We supply knee implants and want to lease a knee surgery robot to hospitals, with our own field engineers servicing it.
It has three wheeled carts: a robot arm, an optical navigator with tracking camera and surgeon's screen, and a planning console.

1. Volume is 50 systems a year. We aim at a production cost of €60,000 each, tooling included.
2. The arm carries 7 kg at the tool face and reaches at least 700 mm from shoulder to wrist. The tool face follows ISO 9409-1-50-7-M6.
3. It returns to a taught point within ±0.2 mm.
4. The surgeon guides the tool by hand, and can move the elbow aside while the tool stays put. The arm feels contact anywhere along its length.
5. Beside the table, the arm cart takes up at most 650 x 750 mm of floor.
6. With arm and payload stretched out to any side, the arm cart resists a 100 N push at the shoulder during surgery, and stands on a 10° slope on its wheels (IEC 60601-1).
7. The three carts weigh at most 350 kg together.
8. The arm cart's handle takes a 300 N push or pull.
9. Every cart passes a door 1,000 mm wide and 2,100 mm high.
10. The camera's lenses can be set anywhere from 2,050 to 2,150 mm above the floor.
11. The keyboard tray carries 50 N, moves at least 70 mm in height and stays level.
12. We supply the screens: 32 inch, 7.8 kg, and 24 inch, 3.4 kg, both VESA 100.
13. Supply is 230 V, at most 1,100 W in all.
14. The arm is wiped with disinfectant, meets IP54 and shows no cables.
15. The arm must not sag at an emergency stop or when mains or controller fail. Staff must then be able to free the patient.
16. A failed joint drive is exchanged on site as a tested unit.

# The design

**What the arm has to hold**

1. *Seven axes.* Six place the tool, but then the elbow cannot move while the tool stands still. The seventh frees it. The pitch axes A2, A4 and A6 lie 400 mm apart, so shoulder to wrist is 800 mm. The tool face is 126 mm beyond A6.

2. *Torque at each axis, arm level and fully stretched.* At A2 the payload gives 7 × 9.81 × 0.926 = 64 N m. With the arm's own weight the estimate is 135 N m.
   - A2: a flat size 25 strain wave gear is limited to 75 N m on average, so it fails. The full-length 160:1 set allows 140. The motor gives 1.4 × 161 = 225 N m before losses, the brake 1.5 × 161 = 242.
   - A1 carries no weight on level ground. It takes the same drive for accelerating the stretched arm.
   - A3 and A4: payload 7 × 9.81 × 0.526 = 36 N m, about 60 with the forearm. The flat 120:1 set allows 75, the motor gives 0.74 × 121 = 90 before losses; the drive is rated at 67.
   - A5 and A6: 7 × 9.81 × 0.126 = 9 N m, about 11 with the wrist. A5 keeps the size 25 drive. A6 has size 17, 100:1, which allows 27; its motor gives 0.3 × 101 = 30 before losses, rated 20.
   - A7 carries only the tool's offset, on the same size 17 drive.
   - Crossed roller bearings take the tilting moment: 90 x 106 x 8 mm for A1 to A5, 60 x 71 x 5 mm for A6 and A7.

3. *A torque sensor in every joint.* A single force sensor at the wrist would miss an elbow that touches the patient. Each gear's cup is therefore clamped to a spoked 7075 ring with strain gauges. A second encoder reads the output, so gear wind-up is measured.

4. *Drives as cartridges.* Gear, motor, brake, encoders and board form one unit that is tested on the bench. Six screws and a dowel hold it in its link. Building the parts straight into the links would save housings, but a field engineer would then have to open a gear in a hospital.

5. *Cast links.* Links are A356 sand castings with a 4.5 mm cored wall. On a 136 mm tube, 135 N m gives about 135,000 / (π × 65.75² × 4.5) = 2 N/mm², so casting and stiffness set the wall, not strength. Links 2 and 4 share one pattern, which serves the cost aim.

**A narrow cart under a long arm**

6. *Ballast, not outriggers.* Outriggers would take the floor space that the table needs. The castor stems stand 332 mm apart; a castor that trails inward puts its contact 166 - 35 = 131 mm from the middle. The cart with arm and payload is estimated at 240 kg, so the stretched arm moves the centre of mass 135 / (240 × 9.81) = 57 mm sideways. Without the ballast that would be 112 mm, which leaves almost nothing for a slope. Five steel plates of 16 kg lie low in the cart, and two more, of 19 and 18 kg, under its chassis. Without the lowest one the shift would be 135 / (222 × 9.81) = 62 mm. It hangs 75 mm above the floor and is cut back to clear the turning wheels.

7. *Six floor jacks for surgery.* Braked castors still give at tyres and swivels. The jacks' feet hang 95 mm above the floor. Add 10 mm of uneven floor and 4 mm of lift and they need 109 mm; the stroke is 110. The centre of mass stays about 90 mm inside the feet, so lifting one takes about 240 × 9.81 × 0.090 / 1.165 = 182 N at the shoulder.

8. *Steel carries, plastic covers.* Arm plate, four posts and chassis are welded S235. The cast side frames hold the rear handle and bolt through the hood to steel lugs, so most of a push goes into steel and not into the hood. Formed panels would need seams on every edge; one rotationally moulded PP hood has none. Its size scatters by about 1%, or 8 mm over its height. Slots in the lugs and a sliding silicone ring round the arm take that up.

**Seeing over people, and through a door**

9. *A telescoping mast.* A fixed mast with lenses at 2,150 mm would not pass the door. A 60 x 50 mm tube slides 200 mm in a 92 x 72 mm column on a 120 N gas spring. Felt pads hold about 75 N against an imbalance of up to 25.

10. *Friction tilts.* The 32 inch screen pulls 7.8 × 9.81 × 0.07 = 5.4 N m; its disc springs give 7. Lighter springs give 3 N m for the camera and the small screen.

11. *A level tray.* A single pivoting arm would tip the keyboard. Link and rod form a parallelogram, 138 mm long, that swings from 16° to 60°: 138 × (0.866 - 0.276) = 81 mm of height. A gas spring balances the tray with 25 N on it. The other 25 N turn the link with 25 × 0.133 = 3.3 N m, against 6 N m from two friction pivots.

**Power, stopping and cables**

12. *Stopping.* The stop button cuts the brake supply and the saw at once, and the motors 0.5 s later, so the motors hold until the spring-applied brakes have closed. A sprung key switch, fed from the backup's cells, opens the brakes without the controller.

13. *Cables inside.* Fourteen fine wires run from board to board through the hollow joints A1 to A6 and twist between two grommets in each. The last joint needs only an earth wire. Lip seals, stretched silicone bands and O-rings close the seams.

14. *Bought parts.* These include gear sets, frameless motors, brakes, bearings, encoders, jacks, castors, gas springs, camera, computer, controller, isolating transformer and battery backup.

**Making 50 a year**

- Sand casting, then milling or drilling: links, legged bases, side frames, loop handles. Seats need open ends for cores and tools.
- Turning: drive housings, flanges, clamp rings, shafts. On the torque sensor, the steps that centre cup and gear housing are cut in one chucking.
- Milling from block: knuckles, support link, lead bridges.
- Laser cutting: chassis, ballast, rear door, flat trim. Tube is sawn.
- Extrusion: columns, mast and screen post, with screw ports in column and post.
- Rotational moulding: hood and console housing, 5 mm wall, openings routed.
- Thermoforming: leg covers and tray. This needs draft.
- Nylon powder printing: caps, cowls, slider, small covers.
- Silicone pressing: bands and seals.
- Foam moulding: handle grips.

**Assembly and service**

1. Build and test the seven drives.
2. Weld the trolley frame; fit ballast, castors, jacks and power units.
3. Bolt on the arm base with A1, lower the hood over it, and bolt the side frames to the lugs.
4. Add links outward, plugging leads over the hubs and behind the caps; then close bands and caps.
5. Fit the rear door.
6. Build navigator and console from the base up, screens and camera last.
7. Calibrate; test brakes, earth leakage and stability.

For service, side panels pull off to bare screwed guards, and the console housing slides 260 mm up its column.

**Check against the brief**

The model below does not yet have the relays asked for under 15, and under 11 neither the tray's strength nor the console's stability is proved yet; both points, and the slack of the saw's cable under 14, must be settled before a system is released to a hospital.

1. Cost: not costed; parts, tooling and labour have to be priced against the €60,000. Sand casting, rotational moulding, printing and the shared link pattern serve it.
2. Payload: to be tested. By estimate A2 has only 5 N m to its gear's average limit, with the payload's centre at the tool face. A longer tool must be lighter. The 135 N m must be worked out again from weighed links before release. Reach: met, 800 mm against 700. Tool face: met, seven M6 on a 50 mm circle and a 63 mm spigot.
3. Repeatability: to be tested.
4. Free elbow: met by the seventh axis. Hand guiding and contact sensing: to be tested.
5. Floor space: met, about 540 x 630 mm with castors swung out, against 650 x 750.
6. Push: about 182 N estimated, to be tested. Slope: not proved yet. Sideways, the centre of mass must lie below (131 - 57) / tan 10° = 420 mm; its height has to be worked out, and the cart to be tested.
7. Mass: 318 kg estimated; to be weighed.
8. Handle: to be tested.
9. Door: met, 1,000 x 2,100 mm. The navigator is widest, 872 mm with castors swung out, and about 2,050 mm high when lowered.
10. Lens height: met, 1,999 to 2,199 mm with the camera level, where 2,050 to 2,150 is asked.
11. Tray: 81 mm against 70, and level, met. Holding 50 N: to be tested. Someone leaning on its edge with 250 N puts an estimated 5.4 kN into link and rod, so it is no seat. People will lean there all the same, and that need is missed so far: link, rod, pins and screws must be worked out for that load and proved under it. With the tray lowered, its edge lies about 300 mm ahead of the front castors, so the same test must show that the console does not tip.
12. Screens: VESA 100 mounting met. That the tilts hold, 7 N m against 5.4 for the large one: to be tested.
13. Power: outputs are 48 × 12 + 24 × 6 = 720 W for the arm cart and 207 W for the rest, 927 W together. That leaves 173 W for losses and for recharging the cells that feed the jacks; to be tested.
14. No cables outside: met for the arm itself, but the saw's own cable runs outside, from the tool to the cart's rear door. Left loose, it could be caught and pull the saw. Seven sterile straps, not in the model yet, must therefore be packed with it: one goes round each of the arm's six links and one round the cart's rear handle. The slack at each joint has to be tested. IP54: to be tested. Wiping: paint, nylon caps, window resin and seals have to be tried with the hospitals' disinfectants.
15. Stop and power failure: the brake holds 242 N m against 135 at A2; timing to be tested. If the controller fails, no motor holds the arm while the brakes close; how far it drops has to be worked out before release. With the key turned, a helper must carry the forearm, up to 150 N, and an arm that slips from the helper falls: a safe release is missed so far. The key must also close relays that short the motor windings, so that such an arm sinks slowly; its speed, and how much harder it is to push, have to be tested, and room for the relays has to be found on the crowded drive boards.
16. Drive exchange: met, with six screws and a dowel to each unit, but the links must be parted first.

design.py (build123d, millimetres) builds the pieces and their assembly, and ends with product, the parts list, where each made piece names the folder of its shop programs. Its other words: bodies: what moves as one, the first standing still; joins: how the copies of a body hold; joints: a tree, each at 0 in the pose drawn; flexible: thin and springy; stops: copies that meet at the end of a range; loops: pins that close a linkage; couples: gears, screws, belts and cables; order: each copy with the way it comes from, and how far; show: about six seconds of the product at work; carries: the load of its use; yearly: how many are made in a year; spec: the ratings, loads, sizes and flows of such a product; drives: what moves each axis; tools: tool points with their payload; harnesses: wires and cables with their ends, holds and runs, cut to length; tolerances: datums, sizes and fits that matter, by piece. Part 1 of 5:

FILE: design.py
"""Knee surgery robot system: a seven-axis arm on its trolley, an optical navigator and a planning console."""

import math
from collections import defaultdict, namedtuple
from functools import cache
from types import SimpleNamespace

from build123d import *


# ---------------------------------------------------------------- general sizes
UP, DOWN, RIGHT, LEFT, BACK, FRONT = (0, 0, 1), (0, 0, -1), (1, 0, 0), (-1, 0, 0), (0, 1, 0), (0, -1, 0)
PITCH = {2.5: 0.45, 3: 0.5, 4: 0.7, 5: 0.8, 6: 1.0, 8: 1.25, 10: 1.5, 12: 1.75}  # ISO 261 coarse
CLEAR = {2.5: 2.9, 3: 3.4, 4: 4.5, 5: 5.5, 6: 6.6, 8: 9.0, 10: 11.0, 12: 13.5}  # ISO 273 medium
LEAD_IN = 0.5  # chamfer on seats and spigots
SLIP = 0.02  # a side, off a spigot or a bonded shaft
TIGHT = 0.015  # a side, on a pressed shaft
SNUG = 0.011  # across, on the seat of a bearing ring (k5, N7)
DOWEL_GRIP = 0.02  # across, off the hole of a pressed pin
GLUE_LINE = 0.1


# ---------------------------------------------------------------- sketch and feature helpers
def corners(points):
    """A closed outline of (x, y, radius) corners as (start, middle, end, centre) of each corner's arc."""
    arcs = []
    for k, (x, y, r) in enumerate(points):
        here = Vector(x, y)
        before, after = ((Vector(*p[:2]) - here).normalized() for p in (points[k - 1], points[(k + 1) % len(points)]))
        half = math.acos(max(-1, min(1, before.dot(after)))) / 2
        inward = (before + after).normalized() if r else Vector()
        centre = here + inward * (r / math.sin(half))
        arcs.append((here + before * (r / math.tan(half)), centre - inward * r, here + after * (r / math.tan(half)), centre))
    return arcs


def outline(points, plane=Plane.XY):
    """The face inside corners (x, y) or (x, y, radius) on a plane."""
    arcs, edges = corners([(*p, 0)[:3] for p in points]), []
    for (start, middle, end, _), following in zip(arcs, arcs[1:] + arcs[:1]):
        if (end - start).length > 1e-6:
            edges.append(Edge.make_three_point_arc(start, middle, end))
        if (following[0] - end).length > 1e-6:
            edges.append(Edge.make_line(end, following[0]))
    face = Face(Wire(edges))
    return plane * (face if face.normal_at().Z > 0 else -face)


def inset(points, by, least=1.0):
    """The outline moved inward: by one distance, or by one for each side (side k leaves corner k)."""
    points = [(*p, 0)[:3] for p in points]
    by = by if isinstance(by, (list, tuple)) else [by] * len(points)
    hand = math.copysign(1, sum(a[0] * b[1] - b[0] * a[1] for a, b in zip(points, points[1:] + points[:1])))
    moved = []
    for k, (x, y, r) in enumerate(points):
        u = (Vector(x, y) - Vector(*points[k - 1][:2])).normalized()
        v = (Vector(*points[(k + 1) % len(points)][:2]) - Vector(x, y)).normalized()
        turn = u.cross(v).Z * hand
        corner = Vector(x, y) + (v * by[k - 1] - u * by[k]) / turn
        moved.append((corner.X, corner.Y, r and max(r - math.copysign(1, turn) * (by[k - 1] + by[k]) / 2, least)))
    return moved


def spaced_round(points, pitch):
    """Places on an outline: one on each corner, and others evenly along its sides, a pitch apart at most."""
    arcs, places = corners(points), []
    for (_, middle, end, _), (start, *_) in zip(arcs, arcs[1:] + arcs[:1]):
        count = math.ceil((start - end).length / pitch)
        places += [middle, *(end + (start - end) * (k / count) for k in range(1, count))]
    return [(round(p.X, 1), round(p.Y, 1)) for p in places]


def oblong(width, height, r=0, x=0, y=0):
    return [(x + i * width / 2, y + j * height / 2, r) for i, j in ((-1, -1), (1, -1), (1, 1), (-1, 1))]


def disc(d, x=0, y=0):
    return oblong(d, d, d / 2, x, y)


def at_height(points, z):
    return [(p[0], p[1], z) for p in points]


def symmetric(half):
    """An outline from its right half."""
    return [*half, *((-x, *rest) for x, *rest in reversed(half) if x)]


def prism(points, start, end, plane=Plane.XY):
    return Solid.extrude(outline(points, plane.offset(start)), plane.z_dir * (end - start))


def stepped(points, levels, plane=Plane.XY, ruled=True):
    """A loft through the outline at (height, inset) levels: draft, chamfers and crowns."""
    return Solid.make_loft([outline(inset(points, by), plane.offset(z)).outer_wire() for z, by in levels], ruled)


def chamfered(profile):
    """A turned profile of (r, z) or (r, z, chamfer) corners as plain points."""
    points = []
    for k, (r, z, *cut) in enumerate(profile):
        for other in (profile[k - 1], profile[(k + 1) % len(profile)]) if cut else (None,):
            step = Vector(other[0] - r, other[1] - z).normalized() * cut[0] if cut else Vector()
            points.append((r + step.X, z + step.Y))
    return points


def half_section(profile):
    return outline(chamfered(profile), Plane.XZ)


def ring(inner, outer, low, high, edge=0):
    return [(r, z, edge) if edge and r else (r, z) for r, z in ((inner, low), (outer, low), (outer, high), (inner, high))]


def spun(points, plane=Plane.XY):
    """An outline of (r, z, radius) corners revolved about the plane's normal."""
    return plane * Solid.revolve(outline(points, Plane.XZ), 360, Axis.Z)


def smooth(rows, between=3):
    """Further rows on curves that pass through the given ones and never overshoot them."""
    rates = [[v - u for u, v in zip(a, b)] for a, b in zip(rows, rows[1:])]
    slopes = [rates[0], *([2 * p * q / (p + q) if p * q > 0 else 0 for p, q in zip(a, b)] for a, b in zip(rates, rates[1:])), rates[-1]]
    out = []
    for k in range(len(rates)):
        for t in (i / between for i in range(between)):
            out.append([(1 + 2 * t) * (1 - t) ** 2 * a + t * (1 - t) ** 2 * p + t * t * (3 - 2 * t) * b + t * t * (t - 1) * q
                        for a, b, p, q in zip(rows[k], rows[k + 1], slopes[k], slopes[k + 1])])
    return out + [list(rows[-1])]


def oval(centre, across, along, fullness):
    """A closed section with two half axes; a fullness of 2 is an ellipse, 4 nearly a rounded square."""
    turns, quarters = [(math.cos(k * math.pi / 8), math.sin(k * math.pi / 8)) for k in range(5)], []
    for u, v in ((across, along), (along, -across), (-across, -along), (-along, across)):
        points = [centre + (u * c + v * s) / (abs(c) ** fullness + s ** fullness) ** (1 / fullness) for c, s in turns]
        quarters.append(Edge.make_spline(points, [v * (math.pi / 8), u * (-math.pi / 8)], parameters=list(range(5)), scale=False))
    return Wire(quarters)


def flowing(rows, wall=0):
    """A link's skin, symmetric about XZ, through rows (x, z of one edge; x, z of the other; half width; fullness). With a wall: the room inside."""
    rows, sections = smooth(rows), []
    for k, (x0, z0, x1, z1, half, fullness) in enumerate(rows):
        before, after = rows[max(k - 1, 0)], rows[min(k + 1, len(rows) - 1)]
        near = Vector(x0, 0, z0) + Vector(after[1] - before[1], 0, before[0] - after[0]).normalized() * wall
        far = Vector(x1, 0, z1) - Vector(after[3] - before[3], 0, before[2] - after[2]).normalized() * wall
        run = math.hypot(after[0] + after[2] - before[0] - before[2], after[1] + after[3] - before[1] - before[3]) / 2
        half -= wall * run / math.hypot(run, after[4] - before[4])
        sections.append(oval((near + far) / 2, (far - near) / 2, Vector(0, half, 0), fullness))
    return Solid.make_loft(sections)


# A hole: its mouth, its direction, drill size and depth; thread size and depth; countersink; reamed or not.
Bore = namedtuple("Bore", "at along d depth tap thread sink ream", defaults=(0, 0, 0, False))


def circle_of(radius, count, z, first=0):
    return [(radius * math.cos(a), radius * math.sin(a), z) for a in (math.radians(first + 360 * k / count) for k in range(count))]


def plain(points, along, d, depth, sink=0, ream=False):
    return [Bore(tuple(p), tuple(along), d, depth, sink=sink, ream=ream) for p in points]


def passing(points, along, size, depth, sunk=False):
    return plain(points, along, CLEAR[size], depth, round(2.24 * size, 2) if sunk else 0)


def tapped(points, along, size, thread):
    return [Bore(tuple(p), tuple(along), round(size - PITCH[size], 2), thread + 2 * PITCH[size], size, thread) for p in points]


def carried(holes, place):
    """The holes of one frame, seen from another."""
    plane = place if isinstance(place, Plane) else Plane(place)
    return [h._replace(at=tuple(plane.from_local_coords(h.at)), along=tuple(plane.from_local_coords(h.along) - plane.origin)) for h in holes]


def drill(holes):
    """Cuts the holes in the part that is being built."""
    tools = []
    for h in holes:
        mouth = [(h.sink / 2, -0.5), (h.sink / 2, 0), (h.d / 2, (h.sink - h.d) / 2)] if h.sink else [(h.d / 2, -0.5)]
        mouth = [(h.tap / 2, -0.5), (h.tap / 2, h.thread), (h.d / 2, h.thread)] if h.tap else mouth
        tools.append(spun([(0, -0.5), *mouth, (h.d / 2, h.depth), (0, h.depth)], Plane(h.at, z_dir=h.along)))
    add(tools, mode=Mode.SUBTRACT)


# ================================================================ standard parts
CAP_HEAD = {2.5: (4.5, 2), 3: (5.5, 2.5), 4: (7, 3), 5: (8.5, 4), 6: (10, 5), 8: (13, 6), 10: (16, 8)}  # ISO 4762: head, key
BUTTON_HEAD = {3: (5.7, 1.65, 2), 4: (7.6, 2.2, 2.5), 5: (9.5, 2.75, 3), 6: (10.5, 3.3, 4)}  # ISO 7380: head, height, key
LOCK_NUT = {4: (7, 3.2, 5), 8: (13, 6.8, 9.2), 10: (16, 8.4, 11.4)}  # ISO 10511: flats, thread, height


def make_screw(kind, d, length):
    if kind == "cap":
        (across, key), top = CAP_HEAD[d], d
        head = [(d / 2, 0), (across / 2, 0), (across / 2, top, d / 10)]
    elif kind == "sunk":
        key, top = 0.62 * d, 0
        head = [(d / 2, -0.62 * d), (1.12 * d, 0)]
    else:
        across, top, key = BUTTON_HEAD[d] if kind == "button" else (1.9 * d, 0.83 * d, 0.6 * d)
        head = [(d / 2, 0), (across / 2, 0), (across / 2, 0.3 * top), (0.24 * across, top)]
    with BuildPart() as screw:
        revolve(half_section([(0, -length), (d / 2, -length, d / 10), *head, (0, top)]), Axis.Z)
        with BuildSketch(Plane.XY.offset(top)):
            RegularPolygon(key / 2, 6, major_radius=False)
        extrude(amount=-0.35 * d, mode=Mode.SUBTRACT)
    return screw.part


def make_lock_nut(d):
    flats, thread, height = LOCK_NUT[d]
    with BuildPart() as nut:
        with BuildSketch():
            RegularPolygon(flats / 2, 6, major_radius=False)
        extrude(amount=thread)
        revolve(half_section([(0, thread), (0.47 * flats, thread), (0.4 * flats, height), (0, height)]), Axis.Z)
        Hole(d / 2)
    return nut.part


Plate = namedtuple("Plate", "outline t windows holes", defaults=((), ()))  # also a length of extruded section


def make_plate(plate):
    with BuildPart() as piece:
        with BuildSketch():
            add(outline(plate.outline))
            for window in plate.windows:
                add(outline(window), mode=Mode.SUBTRACT)
        extrude(amount=plate.t)
        if plate.holes:
            drill(plate.holes)
    return piece.part


def make_turned(profile, holes=()):
    """A round piece from its half section, with its holes."""
    with BuildPart() as piece:
        revolve(half_section(profile), Axis.Z)
        if holes:
            drill(holes)
    return piece.part


# ================================================================ joint drives
# A drive's z points to its output; z = 0 is the back of the crossed roller bearing. Sizes across are radii.
SPLINE_SEAT = -2
BALL_WIDTH = 4  # 6700 to 6704
SHIM = 0.15  # diamond-coated, friction 0.5: the cup of size 25 then holds 480 N m, and its circular spline over 700
CUP_SPIGOT_H = 1.8
BOARD_R, BOARD_HOLE_R, BOARD_T = 29, 8.5, 1.6
PILLAR_R, PILLAR_H, PILLAR_M = 25, 8, 2.5
MOTOR_LEAD_D, GAUGE_LEAD_D, LEAD_GROOVE_W = 7, 4, 6
CHAIN_D, EARTH_LEAD_D, GROMMET_L = 4.1, 1.1, 4  # the bundles through the joints
CODE_TRACK_R, MOTOR_TRACK_R, CODE_FACE, CODE_DISC_T = 12.2, 17, 2.5, 2  # both codes lie 1.6 from their chips
FLANGE_EARTH, EARTH_M, EARTH_WASHER_T = (8, 0), 2.5, 0.8
LEAD_ANGLE = {"motor": 90, "brake": 225, "gauge": 270}


def drive_sizes(**given):
    s = SimpleNamespace(**given)
    s.clamp_top = s.roller_w + s.clamp_t
    s.face = s.clamp_top + 1  # the output face
    s.spline_back = SPLINE_SEAT - s.spline_w
    s.sensor = SPLINE_SEAT - s.cup_l  # the front of the torque sensor
    s.cup = s.sensor + SHIM
    s.seat = s.sensor - 4 - s.foot_t  # the face that lies on the link
    s.stator_front = s.sensor - 9
    s.stator_back = s.stator_front - s.stator_w
    s.back = s.stator_back - 2 - BALL_WIDTH
    s.brake_back = s.back - s.brake_w
    s.board = s.brake_back - PILLAR_H
    s.disc_seat = s.board + CODE_FACE + CODE_DISC_T
    s.cup_bore = s.land + 2
    s.can = s.stator + 3.5
    s.long = s.cup_l > 30  # too long for through screws: its gear housing is tapped from both ends
    s.groove = s.stator - 0.5  # the centre of the groove for the stator's leads
    return s


GEAR_25 = dict(size="25", outer=62, bolts=57.5, mount_m=4, tie_m=3, tie_angles=(20, 40), ring_count=12, foot_t=9, spigot=52, lead=48.5, roller_in=45, roller_out=53, roller_w=8, clamp_t=4,
               nose=35, clamp_bolts=41, out_bolts=28, out_m=5, pilot=18, pilot_h=3, spline=42.5, teeth=32, spline_shim=SHIM, cup_bolts=20, cup_m=4, cup_count=12,
               dowel=5, out_dowel_r=28, out_dowel_l=12, mount_dowel_angle=30, mount_dowel_l=20, flat=0.8, shaft=10, ball=13.5, cam=11, land=12, seal=16, rotor_in=15, hollow=8, tube=6, tube_ball=9, brake_w=10)
# Strain wave sets with large-bore cups and solid wave generators; limits in N m for average, repeated peak and momentary torque:
# A1, A2: full-length high-torque type, CSG-25-160: 140, 229, 408. A3 to A5: flat type, CSD-25-120: 75, 117, 204. A6, A7: CSD-17-100: 27, 37, 71.
SHOULDER = drive_sizes(**GEAR_25, build="25 long", cup_l=34, spline_w=10, spline_bolts=37.5, spline_m=4, stator=42.5, stator_w=26, rotor=26)  # A1, A2
ELBOW = drive_sizes(**GEAR_25, build="25", cup_l=17, spline_w=7, spline_bolts=38, spline_m=3, stator=35, stator_w=24, rotor=21)  # A3, A4, A5
WRIST = drive_sizes(size="17", build="17", outer=43, bolts=39.5, mount_m=3, tie_m=2.5, tie_angles=(30,), ring_count=6, foot_t=5, spigot=35, lead=31.5, roller_in=30, roller_out=35.5, roller_w=5, clamp_t=3,
                    nose=23, clamp_bolts=27, out_bolts=20, out_m=3, pilot=11, pilot_h=2, spline=30, teeth=22, spline_w=5, spline_bolts=27, spline_m=2.5,
                    spline_shim=0, cup_l=12.5, cup_bolts=15.5, cup_m=3, cup_count=6, dowel=3, out_dowel_r=17, out_dowel_l=8, mount_dowel_angle=15, mount_dowel_l=12,
                    flat=0.4, shaft=7.5, ball=10.5, cam=8, land=9, seal=12, rotor_in=10, hollow=6, tube=5, tube_ball=7.5, stator_w=15, brake_w=7, stator=25, rotor=14.5)  # A6, A7


def mount_points(s, z):
    return circle_of(s.bolts, 6, z)


def tie_points(s, z):
    return [point for first in s.tie_angles for point in circle_of(s.bolts, 6, z, first)]


def output_points(s, z):
    return circle_of(s.out_bolts, 8, z, 22.5)


def spline_points(s, z):
    return circle_of(s.spline_bolts, s.ring_count, z)


def clamp_points(s, z):
    return circle_of(s.clamp_bolts, s.ring_count, z, 180 / s.ring_count)


def cup_points(s, z):
    return circle_of(s.cup_bolts, s.cup_count, z)


def pillar_points(z):
    return circle_of(PILLAR_R, 3, z, 60)


def mount_dowel(s, z):
    """It clocks torque sensor and motor housing to the link."""
    return circle_of(s.bolts, 1, z, s.mount_dowel_angle)


def output_dowel(s, z, angle=0):
    """It clocks what the flange drives, which then fits one way only."""
    return circle_of(s.out_dowel_r, 1, z, angle)


def output_flange(s):
    seat, bed, top = s.roller_in + SNUG / 2, SPLINE_SEAT + s.spline_shim, s.roller_w - 0.1
    profile = [(s.tube, s.face + s.pilot_h), (s.pilot - SLIP, s.face + s.pilot_h, LEAD_IN), (s.pilot - SLIP, s.face), (s.nose - SLIP, s.face, LEAD_IN),
               (s.nose - SLIP, top), (seat, top, LEAD_IN), (seat, 0), (s.roller_in + 2, 0), (s.roller_in + 2, SPLINE_SEAT - 1), (s.spline + SLIP, SPLINE_SEAT - 1, 0.3),
               (s.spline + SLIP, bed), (s.ball, bed, LEAD_IN), (s.ball, BALL_WIDTH + 1), (s.tube, BALL_WIDTH + 1)]
    holes = [*tapped(output_points(s, s.face), DOWN, s.out_m, s.face - 2), *tapped(clamp_points(s, top), DOWN, s.tie_m, top - SPLINE_SEAT + 1.5),
             *tapped(spline_points(s, bed), UP, s.spline_m, top - SPLINE_SEAT + 1.5), *plain(output_dowel(s, s.face), DOWN, s.dowel - DOWEL_GRIP, s.out_dowel_l / 2 + 1, ream=True)]
    return profile, holes + (tapped([(*FLANGE_EARTH, s.face + s.pilot_h)], DOWN, EARTH_M, 4) if s is WRIST else [])


def inner_clamp(s):
    return ring(s.nose, s.roller_in + 2, s.roller_w, s.clamp_top, 0.3), passing(clamp_points(s, s.clamp_top), DOWN, s.tie_m, s.clamp_t + 1, sunk=True)


def outer_clamp(s):
    return ring(s.roller_out - 2, s.outer, s.roller_w, s.clamp_top, 0.3), passing(tie_points(s, s.clamp_top), DOWN, s.tie_m, s.clamp_t + 1, sunk=True)


def make_outer_clamp(s):
    """Notched round the heads of the mounting screws."""
    profile, holes = outer_clamp(s)
    with BuildPart() as clamp:
        revolve(half_section(profile), Axis.Z)
        with BuildSketch():
            with PolarLocations(s.bolts + 5, 6):
                SlotCenterToCenter(10, 2 * s.mount_m)
        extrude(amount=s.clamp_top, mode=Mode.SUBTRACT)
        drill(holes)
    return clamp.part


def stack_holes(s, top, depth):
    return passing(mount_points(s, top), DOWN, s.mount_m, depth + 1) + passing(tie_points(s, top), DOWN, s.tie_m, depth + 1)


def gear_housing(s):
    top, back, room = s.roller_w - 0.1, s.sensor - 1, s.roller_out
    profile = [(s.roller_out, top, LEAD_IN), (s.outer, top, 0.3), (s.outer, back, 0.3), (room, back, 0.3), (room, -3), (room - 2, -3), (room - 2, 0), (s.roller_out, 0)]
    if s.long:
        return profile, [*passing(mount_points(s, top), DOWN, s.mount_m, top - back + 1), *tapped(tie_points(s, top), DOWN, s.tie_m, 13), *tapped(tie_points(s, back)[:6], UP, s.tie_m, 9)]
    return profile, stack_holes(s, top, top - back)


def torque_sensor(s):
    """The spigot that centres the cup and the step that centres the gear housing are turned in one chucking."""
    z, hub, step, spigot = s.sensor, s.cup_bolts + s.cup_m, s.roller_out - SLIP, s.cup_bore - SLIP / 2
    profile = [(s.land + 0.5, z + CUP_SPIGOT_H), (spigot, z + CUP_SPIGOT_H, 0.3), (spigot, z), (step, z, 0.3), (step, z - 1), (s.outer, z - 1, 0.3), (s.outer, z - 4, 0.3), (step, z - 4),
               (step, z - 5, 0.3), (hub, z - 5), (hub, z - 8, LEAD_IN), (s.seal, z - 8, LEAD_IN), (s.seal, z - 4), (s.land + 0.5, z - 4)]
    return profile, [*stack_holes(s, z - 1, 3), *tapped(cup_points(s, z), DOWN, s.cup_m, 10), *plain(mount_dowel(s, z - 1), DOWN, s.dowel, 4, ream=True)]


def sensor_window(s):
    """One of the six windows that leave the gauged spokes, about +x."""
    near, far, spoke = s.cup_bolts + s.cup_m + 1, (s.lead - 3) * 0.93, s.cup_m * 1.6
    return [(x, side * (x * math.tan(math.radians(30)) - spoke), s.cup_m - 0.5) for x, side in ((near, -1), (far, -1), (far, 1), (near, 1))]


def make_torque_sensor(s):
    profile, holes = torque_sensor(s)
    with BuildPart() as sensor:
        revolve(half_section(profile), Axis.Z)
        with BuildSketch(Plane.XY.offset(s.sensor)):
            with PolarLocations(0, 6, 30):
                add(outline(sensor_window(s)))
        extrude(amount=-5, mode=Mode.SUBTRACT)
        drill(holes)
    return sensor.part


def gauge_foil(s):
    """The strain gauge bridge on its carrier, which is bonded all round and shuts the windows against the gear's grease."""
    return ring(s.cup_bolts + s.cup_m + 0.2, s.lead + 2, s.sensor - 5.4, s.sensor - 5), []


def shim(inner, outer, points, size):
    return ring(inner, outer, 0, SHIM), passing(points, UP, size, 1)


def cup_shim(s):
    return shim(s.cup_bore + 0.5, s.cup_bolts + s.cup_m, cup_points(s, 0), s.cup_m)


def spline_shim(s):
    return shim(s.teeth + 1, s.spline - 0.5, spline_points(s, 0), s.spline_m)


def cup_plate(s):
    return Plate(disc(2 * (s.cup_bolts + s.cup_m) + 1), 2, [disc(2 * s.land + 1)], passing(cup_points(s, 2), DOWN, s.cup_m, 3))


def motor_lead(s, radius):
    return circle_of(radius, 1, s.stator_back + 5, LEAD_ANGLE["motor"])[0]


def rear_ties(s):
    return passing(tie_points(s, s.seat)[:6], UP, s.tie_m, s.foot_t + 1, sunk=True)


def motor_housing(s):
    """The rear bearing's outer ring is bonded against its lip: it holds the shaft both ways, as the wave generator's thrust reverses in braking."""
    top, can, floor, bore = s.sensor - 4, s.can, s.stator_back - 1, s.ball + SLIP / 2
    ties = rear_ties(s) if s.long else tapped(tie_points(s, top), DOWN, s.tie_m, s.foot_t + 1.5)
    profile = [(s.roller_out, top, 0.3), (s.outer, top, 0.3), (s.outer, s.seat, LEAD_IN), (s.spigot - 0.05, s.seat), (s.spigot - 0.05, s.seat - 3, LEAD_IN), (can, s.seat - 3), (can, s.back, LEAD_IN),
               (s.ball - 1, s.back), (s.ball - 1, s.back + 1), (bore, s.back + 1), (bore, floor, 0.3), (s.stator - 1, floor), (s.stator - 1, s.stator_back),
               (s.stator, s.stator_back), (s.stator, top - 2, LEAD_IN), (s.roller_out, top - 2)]
    holes = [*passing(mount_points(s, top), DOWN, s.mount_m, s.foot_t + 1), *ties,
             *plain(circle_of(s.lead, 1, top - 2, LEAD_ANGLE["gauge"]), DOWN, GAUGE_LEAD_D, s.foot_t + 2), *tapped(pillar_points(s.back), UP, PILLAR_M, 6),
             *plain([motor_lead(s, can)], circle_of(-1, 1, 0, LEAD_ANGLE["motor"])[0], MOTOR_LEAD_D, 5.5),
             *plain(mount_dowel(s, top), DOWN, s.dowel - DOWEL_GRIP, s.foot_t + 1, ream=True)]
    return profile, holes


def make_motor_housing(s):
    """The stator's leads are put through their hole first, and lie in the groove while the stator slides in."""
    with BuildPart() as housing:
        add(make_turned(*motor_housing(s)))
        with BuildSketch(Plane.XY.offset(motor_lead(s, 0)[2])):
            with PolarLocations(s.groove - 2, 1, LEAD_ANGLE["motor"]):
                SlotCenterToCenter(4, LEAD_GROOVE_W)
        extrude(amount=s.stator_w, mode=Mode.SUBTRACT)
    return housing.part


def lead_bush(d, length):
    return ring(0.4 * d, 0.52 * d, -length, 0, d / 28), []


def motor_shaft(s):
    """Hollow; front bearing, wave generator, seal land, rotor, rear bearing, brake hub and encoder ring in turn."""
    end, shoulder, rotor = s.brake_back - 3, s.stator_back - 1, s.stator_back + 3
    seat, cam = s.shaft + SNUG / 2, s.cam - SLIP
    return [(s.hollow, BALL_WIDTH), (seat, BALL_WIDTH, 0.3), (seat, 0), (cam, 0, 0.2), (cam, s.spline_back), (s.land - SLIP, s.spline_back, 0.3), (s.land - SLIP, s.stator_front - 2),
            (s.rotor_in - SLIP, s.stator_front - 2, LEAD_IN), (s.rotor_in - SLIP, rotor), (s.rotor_in + 1.5, rotor), (s.rotor_in + 1.5, rotor - 3, 0.3), (s.shaft + 1, rotor - 3),
            (s.shaft + 1, shoulder), (seat, shoulder), (seat, s.back + 1.2), (s.shaft - SLIP, s.back + 1), (s.shaft - SLIP, end, 0.3), (s.hollow, end)], []


def beyond(x, low, high):
    return prism(oblong(1, 10, 0, x + 0.5), low, high)


def make_motor_shaft(s):
    """Wave generator and brake hub are each driven by a flat, and bonded against backlash."""
    with BuildPart() as shaft:
        revolve(half_section(motor_shaft(s)[0]), Axis.Z)
        add([beyond(s.cam - s.flat, s.spline_back, 0), beyond(s.shaft - s.flat, s.board, s.back)], mode=Mode.SUBTRACT)
    return shaft.part


def make_flatted(profile, flat):
    with BuildPart() as hub:
        revolve(half_section(profile), Axis.Z)
        add(flat)
    return hub.part


def preload_spring(s):
    """It presses the front bearing's sliding outer ring back; free, it stands 0.2 higher than its room."""
    outer, inner, low, high = s.ball - 0.2, s.ball - 4, BALL_WIDTH, BALL_WIDTH + 1.2
    return [(outer - 0.7, low), (outer, low), (outer, low + 0.25), (outer - 0.7, low + 0.25), (inner + 0.5, high), (inner, high), (inner, high - 0.25), (inner + 0.5, high - 0.25)], []


def centre_tube(s):
    """Pressed into the flange up to its shoulder. Code disc and rear bearing share one ground journal, whose shoulder sets the optical gap."""
    bore, body, seat, journal = s.tube - 1, s.tube + 0.5, s.tube + TIGHT, s.tube - SNUG / 2
    front, rear = s.face + s.pilot_h, s.board - BOARD_T - BRIDGE_UNDER - BALL_WIDTH
    return [(bore, rear), (journal, rear, 0.3), (journal, s.disc_seat), (body, s.disc_seat), (body, BALL_WIDTH + 1), (seat, BALL_WIDTH + 1), (seat, front, 0.3), (bore, front)], []


def tube_grommet(s, bundle=CHAIN_D):
    """Split, and squeezed by a tenth of its wall; one grips the through lead at each end of the length that twists."""
    return ring(bundle / 2, 1.06 * (s.tube - 1), -GROMMET_L, 0, 0.6), []


def circular_spline(s):
    return ring(s.teeth, s.spline, s.spline_back, SPLINE_SEAT, 0.3), passing(spline_points(s, s.spline_back), UP, s.spline_m, s.spline_w + 1)


def flexspline(s):
    z, wall, boss = s.cup, s.teeth - 0.1, s.cup_bolts + s.cup_m
    profile = [(s.cup_bore, z, 0.4), (boss, z), (boss, z + 0.6), (wall, z + 0.6, 1), (wall, SPLINE_SEAT - 0.6), (wall - 0.5, SPLINE_SEAT - 0.6), (wall - 0.5, z + 1.1, 0.7), (boss, z + 1.1),
               (boss, z + 2), (s.cup_bore, z + 2)]
    return profile, passing(cup_points(s, z + 2), DOWN, s.cup_m, 3)


def make_wave_generator(s):
    low, high = s.spline_back, SPLINE_SEAT - 1
    return make_flatted(ring(s.cam, s.teeth - 0.7, low, high, 0.3), beyond(s.cam - s.flat + 2 * SLIP, low + 0.3, high - 0.3))


def bearing_ring(bore, outside, width, outer):
    middle = (bore + outside) / 2
    return (ring(middle + 0.1, outside, 0, width, 0.3) if outer else ring(bore, middle - 0.1, 0, width, 0.3)), []


def shaft_seal(s):
    z = s.sensor - 8
    rim, lip = s.seal + 0.1, s.land - 0.2  # free sizes
    return [(s.land + 1, z), (rim, z), (rim, z + 4, 0.4), (s.seal - 0.9, z + 4), (s.seal - 0.9, z + 1.2), (s.land + 1.4, z + 1.2), (s.land + 0.8, z + 3.5), (lip, z + 3)], []


def brake_body(s):
    return ring(s.shaft + 4.2, BOARD_R - 1, s.brake_back, s.back, 0.3), passing(pillar_points(s.brake_back), UP, PILLAR_M, s.brake_w + 1)


def make_brake_hub(s):
    """It also holds the rear bearing's inner ring against the shaft's shoulder."""
    low, high = s.brake_back - 0.5, s.back - 0.5
    profile = [(s.shaft, s.back + 1), (s.shaft + 1, s.back + 1), (s.shaft + 1, high), (s.shaft + 4, high), (s.shaft + 4, low), (s.shaft, low)]
    return make_flatted(profile, beyond(s.shaft - s.flat + 2 * SLIP, low, high))


def motor_encoder(s):
    """A reflective code ring on a hub, which lies against the brake's hub; it gives the rotor's angle from the moment of switching on."""
    z, bore, face = s.brake_back - 0.5, s.shaft, s.board + CODE_FACE
    inner, outer = MOTOR_TRACK_R - 2, MOTOR_TRACK_R + 2
    return [(bore, z), (outer, z), (outer, face), (inner, face), (inner, z - 2.5), (bore, z - 2.5)], []


def output_encoder(s):
    """A reflective code disc on a long hub, which reaches through the board to the rear bearing; two chips read it at opposite sides, and their mean is free of its run-out."""
    bore, hub, rim, face, tail = s.tube + SNUG / 2, s.tube + 1.1, CODE_TRACK_R + 1.8, s.board + CODE_FACE, s.board - BOARD_T - BRIDGE_UNDER + 0.3
    return [(bore, tail), (hub, tail), (hub, face), (rim, face), (rim, s.disc_seat), (bore, s.disc_seat)], []


def make_pillar(s):
    """Its stud holds the brake on the motor housing."""
    with BuildPart() as pillar:
        with BuildSketch():
            RegularPolygon(2.25, 6, major_radius=False)
        extrude(amount=PILLAR_H)
        revolve(half_section(ring(0, PILLAR_M / 2, -s.brake_w - 4, 0)), Axis.Z)
        drill(plain([(0, 0, PILLAR_H)], DOWN, PILLAR_M, 6))
    return pillar.part


def make_drive_board():
    """Connectors and bridge on top, facing away from the motor; the three encoder chips underneath."""
    with BuildPart() as board:
        with BuildSketch():
            Circle(BOARD_R)
            Circle(BOARD_HOLE_R, mode=Mode.SUBTRACT)
            with Locations(*pillar_points(0)):
                Circle(1.35, mode=Mode.SUBTRACT)
            with Locations((-2.5, -22.7), (2.5, -22.7)):  # pegs of the motor plug
                Circle(0.8, mode=Mode.SUBTRACT)
        extrude(amount=BOARD_T)
    return board.part


BRIDGE_UNDER, BRIDGE_SEAT, BRIDGE_HUB, BRIDGE_TOP = 2, 5, 7.5, 10.5  # heights above the board
BRIDGE_HUB_R, BRIDGE_FOOT_R = 13, 22.7
BRIDGE_ARM = [(16.6, -2.5, 9), (PILLAR_R + 2.6, -2.5, 2.4), (PILLAR_R + 2.6, 2.5, 2.4), (16.6, 2.5, 9)]


def lead_bridge(s):
    star = [((x * u - y * v) / PILLAR_R, (x * v + y * u) / PILLAR_R, r) for u, v, _ in pillar_points(0) for x, y, r in BRIDGE_ARM]
    return Plate(star, BRIDGE_TOP, holes=plain([(0, 0, BRIDGE_TOP)], DOWN, 2 * (s.tube - 1), BRIDGE_TOP) + passing(pillar_points(BRIDGE_TOP), DOWN, PILLAR_M, BRIDGE_TOP + 1))


def bridge_steps(s):
    """(radius, height) of the steps cut from above, outside that radius, and of those cut from below, inside it."""
    return ([(s.tube + 1.5, BRIDGE_HUB), (BRIDGE_HUB_R, BRIDGE_SEAT)],
            [(BRIDGE_FOOT_R, BRIDGE_UNDER), (s.tube_ball - SNUG / 2, BRIDGE_UNDER + BALL_WIDTH), (s.tube + 1.3, BRIDGE_TOP - GROMMET_L - 0.2)])


def make_lead_bridge(s):
    """On the board's three screws, which are tightened once its bearing has found the centre tube; its grommet keeps the joint's twist from the plug."""
    above, below = bridge_steps(s)
    with BuildPart() as bridge:
        add(make_plate(lead_bridge(s)))
        for r, z in above:
            revolve(half_section(ring(r, BOARD_R, z, BRIDGE_TOP)), Axis.Z, mode=Mode.SUBTRACT)
        for r, z in below:
            revolve(half_section(ring(0, r, 0, z)), Axis.Z, mode=Mode.SUBTRACT)
        chamfer(bridge.edges().filter_by(lambda edge: edge.is_closed and abs(edge.center().Z - BRIDGE_UNDER) < 0.01), 0.3)
    return bridge.part


# The hub on the output of A1, A3 and A5 takes the next link's radial screws; one is out of step, so that the link fits one way only.
HUB_R, HUB_T, HUB_M, HUB_ANGLES = 62.5, 9, 4, (30, 90, 150, 210, 270, 320)
HUB_SCREW_Z = SHOULDER.face + HUB_T / 2
HUB_EARTH = (12, -38, SHOULDER.face + HUB_T - 3)


def radial(kind, radius, z, *sizes, **how):
    return [hole for angle in HUB_ANGLES for at in circle_of(radius, 1, z, angle) for hole in kind([at], (-at[0] / radius, -at[1] / radius, 0), *sizes, **how)]


def output_hub():
    s, top = SHOULDER, SHOULDER.face + HUB_T
    profile = [(s.pilot, top - 3, LEAD_IN), (HUB_R - 14, top - 3), (HUB_R - 14, top, LEAD_IN), (HUB_R - 0.05, top, LEAD_IN), (HUB_R - 0.05, s.face, LEAD_IN), (s.pilot, s.face, LEAD_IN)]
    return profile, [*passing(output_points(s, top - 3), DOWN, s.out_m, HUB_T - 2), *plain(output_dowel(s, top - 3), DOWN, s.dowel, HUB_T - 2, ream=True),
                     *radial(tapped, HUB_R, HUB_SCREW_Z, HUB_M, 10), *tapped([HUB_EARTH], DOWN, EARTH_M, 4)]


# ================================================================ the arm's links
# Each link stands on its roll axis (z) and is symmetric about XZ; its pitch axis lies along x, its body on +x.
BASE_Z = 825  # the arm's foot, inside the trolley
A1_HEIGHT, LONG, SHORT, FLANGE_FACE = 150, 210, 190, 126
SHOULDER_HEIGHT = A1_HEIGHT + SHORT
POSE = {"A1": 0, "A2": 45, "A3": 0, "A4": 75, "A5": 0, "A6": 60, "A7": 0}
LINK_R, WRIST_R, LINK_WALL, SEAM = 68, 48, 4.5, 0.5
NECK_R, BAND_BORE, BAND_R, BAND_FROM, BAND_TO = 66, 64.6, 69, -6, 23
PITCH_SEAT = 29  # how deep the drives of A2 and A4 are seated in their links
SEAL_ROOM, SEAL_W = 3, 4  # round the drive and along it, for the lip seal in a seam
SEAL_STRETCH = 0.85  # on the radius, 1.4 to 2% of the drive's size
WRIST_SEAM, WRIST_DRIVE, FLANGE_SEAM, FLANGE_DRIVE = 61, 62, 90, 103
CAP_WALL, CAP_M = 7, 3
PARTING_LINE = 112  # the seam round upper arm and forearm


def head_rows(z):
    """The bend from a link's waist into its pitch joint at height z."""
    low, high = z - LINK_R, z + LINK_R
    return [(-2, low - 13, 106, z - 32, 63, 2.3), (6, low - 6, 108, z + 25, 66, 2.3), (7, low - 2, 70, high - 4, LINK_R, 2.15), (4, low - 0.3, 30, high, LINK_R, 2), (SEAM, low, SEAM, high, LINK_R, 2)]


def round_row(z, r=LINK_R):
    return (-r, z, r, z, r, 2)


LONG_ROWS = [round_row(SEAM), round_row(25), (-62, 50, 70, 52, 67, 2), (-45, 80, 78, 86, 64, 2.1), (-21, 110, 91, 128, 62, 2.2), *head_rows(LONG)]
SHORT_ROWS = [round_row(0), (-67, 34, 70, 34, 68, 2), (-58, 66, 78, 68, 66, 2.1), (-31, 95, 91, 108, 63, 2.2), *head_rows(SHORT)]
FOREARM_DOME = [(0, 0), (LINK_R, 0), (LINK_R, 50, 70), (42, 104, 42), (0, 104)]
FOREARM_ROWS = [(0, 12, 58, 12, 36, 2), (0, 42, 75, 42, 51, 2), (20, 76, 86, 76, 50, 2.2), (48, 110, 94, 112, 46, 2.5), (60, 132, 98, 150, 45, 2.8), (63, 138, 99, 192, 47, 2.6),
                (64, 141, 96, 228, WRIST_R, 2.2), (63, 141.8, 79, 238, WRIST_R, 2), (WRIST_SEAM + SEAM, SHORT - WRIST_R, WRIST_SEAM + SEAM, SHORT + WRIST_R, WRIST_R, 2)]
WRIST_ROWS = [(-23, -85, -13, -85, 5, 2), (-43, -81, 7, -81, 25, 2), (-59, -66, 27, -66, 44, 2), (-65, -40, 44, -40, 54, 2), (-63, -5, 52, -5, 57, 2.1), (-57, 32, 53, 32, 55, 2.1),
              (-52, 64, 51, 64, 51, 2), round_row(FLANGE_SEAM, 50)]


@cache
def long_skin(wall=0):
    return flowing(LONG_ROWS, wall)


@cache
def seamed_skin(wall=0):
    if wall:
        return long_skin(wall)
    waist = section(long_skin(), Plane.XY.offset(PARTING_LINE), mode=Mode.PRIVATE).face()
    floor = waist.scale(0.99)
    groove = outline(oblong(300, 300), Plane.XY.offset(PARTING_LINE)) - floor.translate(waist.center() - floor.center())
    return (long_skin() - Solid.extrude(groove.face(), (0, 0, 0.8))).solid()


@cache
def short_skin(wall=0):
    return flowing(SHORT_ROWS, wall)


def blended(first, second, radius):
    """Two bodies as one, with a fillet along the line where they meet."""
    with BuildPart() as both:
        add([first, second])
        if radius:
            old = first.edges() + second.edges()
            fillet([e for e in both.edges() if min(o.distance_to(e @ 0.4) for o in old) > 0.01], radius)
    return both.part.solid()


@cache
def forearm_skin(wall=0):
    dome = spun(inset(FOREARM_DOME, [0, wall, wall, wall, 0]), Plane.XY.rotated((0, 0, 180)))
    return blended(dome, flowing(FOREARM_ROWS, wall), 0 if wall else 8)


@cache
def wrist_skin(wall=0):
    barrel = spun([(0, 0), (WRIST_R + 3 - wall, 0), (WRIST_R - wall, WRIST_SEAM + 20), (0, WRIST_SEAM + 20)], Plane((0, 0, 0), UP, RIGHT))
    return split(blended(flowing(WRIST_ROWS, wall), barrel, 0 if wall else 8), Plane.YZ.offset(WRIST_SEAM - SEAM), Keep.BOTTOM, Mode.PRIVATE).solid()


# A machined end of a link. plane: z points out of the link; mouth: the end face; steps: (radius, floor) of each bore;
# solid: the radius of the metal that is cast round them; neck: (radius, shoulder) under the band; flat: the radius of a cap's face.
Seat = namedtuple("Seat", "name plane mouth steps solid holes neck flat", defaults=(None, 0))


def drive_seat(s, plane, mouth, solid, neck=None):
    depth = s.mount_m + 5
    holes = tapped(mount_points(s, s.seat), DOWN, s.mount_m, depth + 1.5) + plain(mount_dowel(s, s.seat), DOWN, s.dowel, depth + 1, ream=True)
    return Seat("drive seat", plane, mouth, [(s.outer + 0.3, s.seat), (s.spigot, s.seat - depth)], solid, carried(holes, plane), neck)


def output_seat(s, plane, mouth, solid, dowel_angle=0):
    web = s.out_m + 3
    holes = passing(output_points(s, -s.face - web), UP, s.out_m, web + 1) + plain(output_dowel(s, -s.face, dowel_angle), DOWN, s.dowel, web + 3, ream=True)
    steps = [(s.outer + SEAL_ROOM, mouth + SEAM - SEAL_W), (s.outer + 0.7, -s.face), (s.pilot, -s.face - web - 2)]
    return Seat("output seat", plane, mouth, steps, solid, carried(holes, plane))


def seam_seal(s):
    """Stretched on the drive, against its link's end face; the lip is bent back by 0.3 on the neighbouring link."""
    r, bore, tip = s.outer, s.outer - SEAL_STRETCH, SEAM + SEAL_W + 0.3
    return [(bore, 0), (r + 1.6, 0), (r + 1.7, 2.4), (r + 2, tip), (r + 1.3, tip), (r + 0.4, 2.8), (bore, 2.8)], []


def hub_seat():
    plane = Plane((0, 0, 0), RIGHT, DOWN)
    holes = radial(passing, NECK_R, HUB_SCREW_Z, HUB_M, 5, sunk=True)
    return Seat("hub socket", plane, -SEAM, [(HUB_R, -SHOULDER.face - HUB_T), (HUB_R - 4, -SHOULDER.face - HUB_T - 5)], LINK_R, holes, (NECK_R, -BAND_TO))


def cap_seat(plane, flat, opening, screws, spot=None):
    """The flat under an access cap; spot: (radius, floor) of the face under the output screws."""
    holes = tapped([(x, y, 0) for x, y in screws], DOWN, CAP_M, CAP_WALL + 1)
    return Seat("cap face", plane, 0, [(opening, -CAP_WALL), *([spot] if spot else [])], 0, carried(holes, plane), flat=flat)


def pitch_plane(s):
    """The frame of the drive in the head of the upper arm or the forearm."""
    return Plane((PITCH_SEAT + s.seat, 0, LONG), DOWN, LEFT)


def pitch_seats(s, z, cap_x=92):
    proud = -pitch_plane(s).origin.X
    return [output_seat(s, Plane((proud, 0, z), DOWN, LEFT), proud - SEAM, LINK_R, 180),
            cap_seat(Plane((cap_x, 0, z), DOWN, RIGHT), 90, 35, [(-42, 0), (52, 0)], (34, proud + s.face + s.out_m + 3 - cap_x))]


BAND_NECK = (NECK_R - 0.3, BAND_FROM - SEAM)
Link = namedtuple("Link", "skin seats")
LINK_1 = Link(long_skin, [hub_seat(), *pitch_seats(SHOULDER, LONG)])
LINK_2 = Link(seamed_skin, [hub_seat(), drive_seat(SHOULDER, pitch_plane(SHOULDER), PITCH_SEAT + SHOULDER.seat - SEAM, LINK_R)])
LINK_3 = Link(short_skin, [drive_seat(ELBOW, Plane((0, 0, 0), RIGHT, DOWN), 0, LINK_R + 4, BAND_NECK), *pitch_seats(ELBOW, SHORT)])
LINK_5 = Link(forearm_skin, [drive_seat(ELBOW, Plane((0, 0, 0), RIGHT, DOWN), 0, LINK_R + 8, BAND_NECK),
                             output_seat(WRIST, Plane((WRIST_DRIVE, 0, SHORT), DOWN, LEFT), WRIST_DRIVE - WRIST_SEAM - SEAM, WRIST_R),
                             cap_seat(Plane((93, 0, SHORT), DOWN, RIGHT), 54, 25, [(-30, 0), (40, 0)], (24, WRIST_DRIVE + WRIST.face + WRIST.out_m + 3 - 93))])
LINK_6 = Link(wrist_skin, [drive_seat(WRIST, Plane((0, 0, FLANGE_DRIVE), LEFT, UP), FLANGE_SEAM - FLANGE_DRIVE, WRIST_R + 6),
                           drive_seat(WRIST, Plane((WRIST_DRIVE, 0, 0), DOWN, RIGHT), WRIST_SEAM - SEAM - WRIST_DRIVE, WRIST_R),
                           cap_seat(Plane((-15, 0, -62), RIGHT, DOWN), 54, 28, [(0, -35), (0, 35)])])


def link_body(link):
    """The skin less the access cap."""
    seat = link.seats[-1]
    return link.skin() - spun(ring(0, seat.flat, 0, 50), seat.plane) if seat.flat else link.skin()


def link_room(link):
    """The cored room between the metal of the seats."""
    room = link.skin(LINK_WALL)
    for seat in link.seats:
        room -= spun(ring(0, seat.solid, seat.steps[-1][1], seat.mouth + 3), seat.plane) if seat.solid else prism(oblong(600, 600), -CAP_WALL, 100, seat.plane)
    return max(room.solids(), key=lambda s: s.volume)


def seat_bores(seat):
    """The stepped bore of a seat as a half section, with a lead-in at each step."""
    points, top = [(0, seat.mouth + 0.2)], seat.mouth + 0.2
    for k, (r, floor) in enumerate(seat.steps):
        lead = LEAD_IN + 0.2 if k == 0 else LEAD_IN * bool(seat.solid)
        through = k == (len(seat.steps) - 1 if seat.solid else 0)
        points += [(r + lead, top), *([(r, top - lead)] if lead else []), (r, floor - 0.5 * through)]
        top = floor - 0.5 * through
    return [*points, (0, top)]


def make_link(link):
    with BuildPart() as casting:
        add(link_body(link))
        add(link_room(link), mode=Mode.SUBTRACT)
        for seat in link.seats:
            add(spun(seat_bores(seat), seat.plane), mode=Mode.SUBTRACT)
            if seat.neck:
                add(spun(ring(seat.neck[0], LINK_R + 10, seat.neck[1], seat.mouth + 1), seat.plane), mode=Mode.SUBTRACT)
        drill([hole for seat in link.seats for hole in seat.holes])
    return casting.part


CAP_SEAT, CAP_LAND = 2, 0.8  # the cap's thickness under its screw heads, and at a rim that would else run out thin
CAP_SPIGOT, CORD, CORD_SQUEEZED, CORD_Z = 6, 2, 1.55, -2.6  # an O-ring seals each cap


def cap_holes(link):
    return [hole for h in link.seats[-1].holes for hole in passing([Vector(h.at) - Vector(h.along) * CAP_SEAT], h.along, CAP_M, CAP_SEAT + 1)]


def make_cap(link, land=CAP_LAND):
    """Cut from the link's skin, with a spigot into the opening that lets the core out and the driver in"""
    seat = link.seats[-1]
    opening = seat.steps[0][0]
    with BuildPart() as cap:
        add(link.skin() & spun(ring(0, seat.flat - 0.3, land, 50), seat.plane))
        if land:
            extrude(cap.faces().filter_by(GeomType.PLANE).sort_by(SortBy.AREA)[-1], land, -seat.plane.z_dir)
        add(spun(chamfered([(0, -CAP_SPIGOT), (opening - 0.3, -CAP_SPIGOT, LEAD_IN), (opening - 0.3, 0.5), (0, 0.5)]), seat.plane))
        add(spun(ring(opening - CORD_SQUEEZED, opening, CORD_Z - 0.7 * CORD, CORD_Z + 0.7 * CORD), seat.plane), mode=Mode.SUBTRACT)
        add(link.skin(2.5) & spun(ring(0, opening - 3.5, -CAP_SPIGOT - 1, 40), seat.plane), mode=Mode.SUBTRACT)
        drill(cap_holes(link))
        add([spun(ring(0, 3.2, 0, 30), Plane(h.at, z_dir=seat.plane.z_dir)) for h in cap_holes(link)], mode=Mode.SUBTRACT)
    return cap.part


def make_cap_ring(link):
    with BuildPart() as cord:
        Torus(link.seats[-1].steps[0][0] - CORD_SQUEEZED / 2, CORD / 2)
    return cord.part


# The flared base stands wholly inside the trolley's collar
BASE_TOP, BASE_FOOT_R, BASE_FOOT_T, BASE_BOLTS, BASE_PILOT = SHOULDER_HEIGHT - LONG, 100, 14, 90, 66


@cache
def base_skin(wall=0):
    side = [(80 - wall, BASE_FOOT_T + 2, 0 if wall else 4), (LINK_R - wall, 75, 150), (LINK_R - wall, BASE_TOP), (0, BASE_TOP)]
    return spun([(0, 0), *([(80 - wall, 0)] if wall else [(BASE_FOOT_R, 0), (BASE_FOOT_R, BASE_FOOT_T + 0.5, 2)]), *side])


BASE_HOLES = passing(circle_of(BASE_BOLTS, 4, BASE_FOOT_T - 1, 45), DOWN, 8, BASE_FOOT_T)
BASE_SPOTS = plain(circle_of(BASE_BOLTS, 4, BASE_FOOT_T + 4, 45), DOWN, 15, 5)
# One dowel locates the base; the other only clocks it, in a slot that takes up the scatter of their distance.
BASE_DOWEL_D, BASE_DOWEL_DEPTH, BASE_SLOT_L = 6, 9, 8
BASE_DOWEL = plain([(BASE_BOLTS, 0, 0)], UP, BASE_DOWEL_D, BASE_DOWEL_DEPTH, ream=True)
BASE_SLOT = oblong(BASE_SLOT_L, BASE_DOWEL_D + SLIP, (BASE_DOWEL_D + SLIP) / 2, -BASE_BOLTS)
ARM_BASE = Link(base_skin, [Seat("foot", Plane((0, 0, 0), RIGHT, DOWN), 0, [(BASE_PILOT, -BASE_FOOT_T)], BASE_FOOT_R, BASE_DOWEL),
                            drive_seat(SHOULDER, Plane.XY.offset(BASE_TOP), 0, LINK_R + 4, BAND_NECK)])


def make_arm_base():
    with BuildPart() as base:
        add(make_link(ARM_BASE))
        drill(BASE_SPOTS)
        drill(BASE_HOLES)
        add(prism(BASE_SLOT, 0, BASE_DOWEL_DEPTH), mode=Mode.SUBTRACT)
        chamfer(base.edges(Select.LAST).group_by(Axis.Z)[0], LEAD_IN)
    return base.part


BAND_LIP, BAND_LIP_Z = 63.7, -4  # free; the band's stretch lifts it by 1.3, which leaves 0.7 of grip on the neighbour's neck
SKIRT_R, SKIRT_Z, SKIRT_H, SKIRT_BORE = 77, 9.6, 8, 68.5


def band():
    """An elastic band over the radial screws; it is stretched by 2%, and its greased lip runs on the neighbouring link as a seal."""
    return [(BAND_BORE, BAND_LIP_Z + 2), (BAND_BORE, BAND_TO), (BAND_R, BAND_TO, 1), (BAND_R, BAND_FROM, 1), (NECK_R, BAND_FROM), (BAND_LIP, BAND_LIP_Z - 0.3), (BAND_LIP, BAND_LIP_Z + 0.3)], []


def collar_ring():
    """Stretched on the base band and pushed down until its skirt presses on the trolley's collar, which may stand 8 lower or 6 higher than drawn, and 2.5 aside."""
    z = SKIRT_Z
    return [(SKIRT_BORE, z + 2.5), (SKIRT_BORE, z + SKIRT_H), (BAND_R + 1.2, z + SKIRT_H), (BAND_R + 2.7, z + 5), (SKIRT_R, z + 1), (SKIRT_R, z), (SKIRT_R - 1.2, z), (BAND_R + 2, z + 2.5)], []


# Tool face to ISO 9409-1-50-7-M6: pitch circle 50, 31.5 H7 bore, 63 h8 spigot, 6 H7 dowel hole.
# The flange is earthed and carries no supply: the handpiece has its own sterile cable to the trolley's saw socket.
FLANGE_R, FLANGE_WEB, FLANGE_RECESS = 50, FLANGE_DRIVE + WRIST.face, FLANGE_FACE - 6.5
WINDOW_Z, WINDOW_H, WINDOW_R, WINDOW_DEPTH = 96, 8, 20, 3.5
NOTCH_R, NOTCH_D, NOTCH_Z = 42, 16, 114.5
TOOL_DOWEL_ANGLE = 270
FLANGE_SCREWS = passing(output_points(WRIST, FLANGE_WEB + 6), DOWN, WRIST.out_m, 7)

def tool_flange():
    low, face, room, seal = FLANGE_SEAM + SEAM, FLANGE_FACE, WRIST.outer + 0.7, WRIST.outer + SEAL_ROOM
    profile = [(0, FLANGE_RECESS), (15.75, FLANGE_RECESS), (15.75, face, LEAD_IN), (31.5 - SLIP, face, LEAD_IN), (31.5 - SLIP, face - 5), (41, face - 5), (FLANGE_R - 1, face - 13), (FLANGE_R, face - 21),
               (FLANGE_R, low, LEAD_IN), (seal, low, LEAD_IN), (seal, low + SEAL_W), (room, low + SEAL_W, LEAD_IN), (room, FLANGE_WEB), (WRIST.pilot, FLANGE_WEB, LEAD_IN),
               (WRIST.pilot, FLANGE_RECESS - 1.5), (0, FLANGE_RECESS - 1.5)]
    dowel, *threads = circle_of(25, 8, face, TOOL_DOWEL_ANGLE)
    return profile, [*plain(output_points(WRIST, face), DOWN, 6, face - FLANGE_WEB - 6), *FLANGE_SCREWS, *plain([dowel], DOWN, 6, 6, ream=True), *tapped(threads, DOWN, 6, 9),
                     *plain(output_dowel(WRIST, FLANGE_WEB, 180), UP, WRIST.dowel, 4, ream=True)]


def make_tool_flange():
    profile, holes = tool_flange()
    with BuildPart() as flange:
        revolve(half_section(profile), Axis.Z)
        with BuildSketch(Plane.XY.offset(WINDOW_Z)):
            with PolarLocations(FLANGE_R - WINDOW_DEPTH + WINDOW_R, 8, 22.5):
                Circle(WINDOW_R)
        extrude(amount=WINDOW_H, mode=Mode.SUBTRACT)
        with BuildSketch(Plane.XY.offset(NOTCH_Z)):
            with PolarLocations(NOTCH_R + 10, 8, 22.5):
                SlotCenterToCenter(20, NOTCH_D)
        extrude(amount=20, mode=Mode.SUBTRACT)
        drill(holes)
    return flange.part


def make_flange_window():
    with BuildPart() as window:
        with BuildSketch(Plane.XY.offset(WINDOW_Z + 0.1)):
            Circle(FLANGE_R)
            with Locations((FLANGE_R - WINDOW_DEPTH + WINDOW_R, 0)):
                Circle(WINDOW_R - 0.1, mode=Mode.INTERSECT)
            Rectangle(2 * FLANGE_R + 2, 16.5, mode=Mode.INTERSECT)
        extrude(amount=WINDOW_H - 0.2)
    return window.part


# ================================================================ what the three carts share
HOLLOW_WALL, FORMED_WALL, DOOR_T, TIE_MOUNT_H, CABLE_D = 5, 2.9, 3, 4, 3.6
LED_TAPE_T = 1.3  # each glowing strip is opal acrylic with an unbroken row of LEDs behind its whole length
SLEEVE_D, SLEEVE_L, SLEEVE_RIM, SLEEVE_WELL = 8, 8, 1, 12
GASKET_T, GASKET_GAP = 3, 2  # closed-cell foam, free and squeezed; nuts that stand proud set the gap


def collar_sleeve():
    """It takes an M5 screw's force past the plastic that it holds."""
    bore, outside, rim = CLEAR[5] / 2, SLEEVE_D / 2 - 0.3, SLEEVE_WELL / 2 - 0.4
    return [(bore, -SLEEVE_L), (outside, -SLEEVE_L, 0.2), (outside, 0), (rim, 0), (rim, SLEEVE_RIM), (bore, SLEEVE_RIM)], []


def flange_nut(d, proud=0):
    """Its flange holds the wall's inside, and its shank bears on the metal outside, so that the screw stays tight."""
    body, top = (d + 3.1) / 2, HOLLOW_WALL + d / 2 + 1
    return [(d / 2, -proud), (body, -proud, 0.4), (body, HOLLOW_WALL), (d + 2, HOLLOW_WALL), (d + 2, top, 1), (d / 2, top)], []


def nut_holes(points, along, d):
    return plain(points, along, d + 3, HOLLOW_WALL + 4)


def gasket(edge, window, screws):
    return Plate(edge, GASKET_T, [window], plain(at_height(screws, GASKET_T), DOWN, 7.5, GASKET_T + 1))


# Twin-wheel castor, 100 mm, M12 stem; it stands on z = 0 and trails toward +y.
WHEEL_R, TRAIL, CASTOR_H, WHEEL_FROM, WHEEL_TO, TYRE_T = 50, 35, 115, 17, 39, 7
WHEEL_PLANE = Plane((0, TRAIL, WHEEL_R), BACK, RIGHT)


def castor_stem():
    return [(0, 85), (8, 85), (8, CASTOR_H - 5), (19, CASTOR_H - 5), (19, CASTOR_H, 1), (6, CASTOR_H), (6, CASTOR_H + 12, 0.8), (0, CASTOR_H + 12)], []


def make_castor_fork():
    half = WHEEL_FROM - 1
    with BuildPart() as fork:
        add(stepped([(-21, 100), (-21, 20, 45), (40, 0, 40), (92, 30, 36), (70, 100, 42)], [(-half, 4), (4 - half, 0), (half - 4, 0), (half, 4)], Plane.YZ))
        revolve(half_section([(0, 82), (half - 1, 82), (22, 99), (22, CASTOR_H - 5.2, 1), (0, CASTOR_H - 5.2)]), Axis.Z)
        add(prism(symmetric([(12, 74), (12, 87, 1), (34, 87, 2), (30, 101, 8)]), 46, 51))  # brake pedal
        drill([*plain([(0, 0, CASTOR_H)], DOWN, 16.1, 30), *plain([(half, TRAIL, WHEEL_R)], LEFT, 10.1, 2 * WHEEL_FROM)])
    return fork.part


def castor_wheels():
    rim = WHEEL_R - TYRE_T
    half = [(5, WHEEL_FROM - 0.8), (9, WHEEL_FROM - 0.8), (9, WHEEL_FROM), (rim, WHEEL_FROM), (rim, WHEEL_TO), (rim - 4, WHEEL_TO), (rim - 12, WHEEL_TO - 3), (17, WHEEL_TO - 3), (13, WHEEL_TO), (0, WHEEL_TO + 1)]
    return [*half, *((r, -z) for r, z in reversed(half))], []


def castor_tyre():
    return [(WHEEL_R - TYRE_T, WHEEL_FROM), (WHEEL_R, WHEEL_FROM, 3), (WHEEL_R, WHEEL_TO, 3), (WHEEL_R - TYRE_T, WHEEL_TO)], []


# A four-legged base: its top is a flat hub that falls away as a cone, and a formed cover lies on it.
# crown: (y of the cone's centre, radius of the flat, height of the flat, fall a mm)
Legs = namedtuple("Legs", "outline crown under parting stems well cover cover_h opening")
WELL_FLOOR, BOSS_R, LEG_WALL = 164, 32, 10


def crown(legs, lift=0):
    y, flat, top, fall = legs.crown
    return spun([(0, 50), (620, 50), (620, top + lift - (620 - flat) * fall), (flat, top + lift, 200), (0, top + lift)], Plane((0, y, 0), FRONT, UP))


def legs_skin(legs, stock=0):
    """The casting before its legs are cored; with stock, as it leaves the sand."""
    with BuildPart() as casting:
        add(stepped(legs.outline, [(legs.parting - 40, 1.2), (legs.parting, 0), (legs.parting + 70, 2)]))
        add(crown(legs), mode=Mode.INTERSECT)
        add(spun([(0, 0), (620, 0), (620, legs.under - 32), (240, legs.under), (0, legs.under)]), mode=Mode.SUBTRACT)
        with Locations(*legs.stems):
            add(spun([(0, CASTOR_H - stock), (BOSS_R - 1, CASTOR_H - stock), (BOSS_R, legs.under), (0, legs.under)]))
        add(stepped(legs.well, [(WELL_FLOOR + stock, 0), (WELL_FLOOR + 3, -stock / 50), (WELL_FLOOR + 70, -2.5)]), mode=Mode.SUBTRACT)
    return casting.part


def leg_pockets(legs):
    with BuildSketch() as pockets:
        add(outline(inset(legs.outline, LEG_WALL)))
        add(outline(inset(legs.well, -LEG_WALL)), mode=Mode.SUBTRACT)
        with Locations(*legs.stems):
            Circle(BOSS_R + 6, mode=Mode.SUBTRACT)
    return [offset(offset(face, -6, mode=Mode.PRIVATE), 6, mode=Mode.PRIVATE).face() for face in pockets.faces() if face.area > 2000]


def leg_rooms(legs, low=CASTOR_H):
    return [Solid.extrude(Pos(0, 0, low) * face, (0, 0, 150)) & crown(legs, -LEG_WALL) for face in leg_pockets(legs)]


def stem_holes(legs):
    return tapped(at_height(legs.stems, CASTOR_H), UP, 12, 16)


def make_legs(legs, holes, vents=()):
    rooms = leg_rooms(legs) + [prism(vent, legs.under - 1, WELL_FLOOR + 1) for vent in vents]
    with BuildPart() as base:
        add(legs_skin(legs))
        add(rooms, mode=Mode.SUBTRACT)
        drill([*stem_holes(legs), *holes])
    return base.part
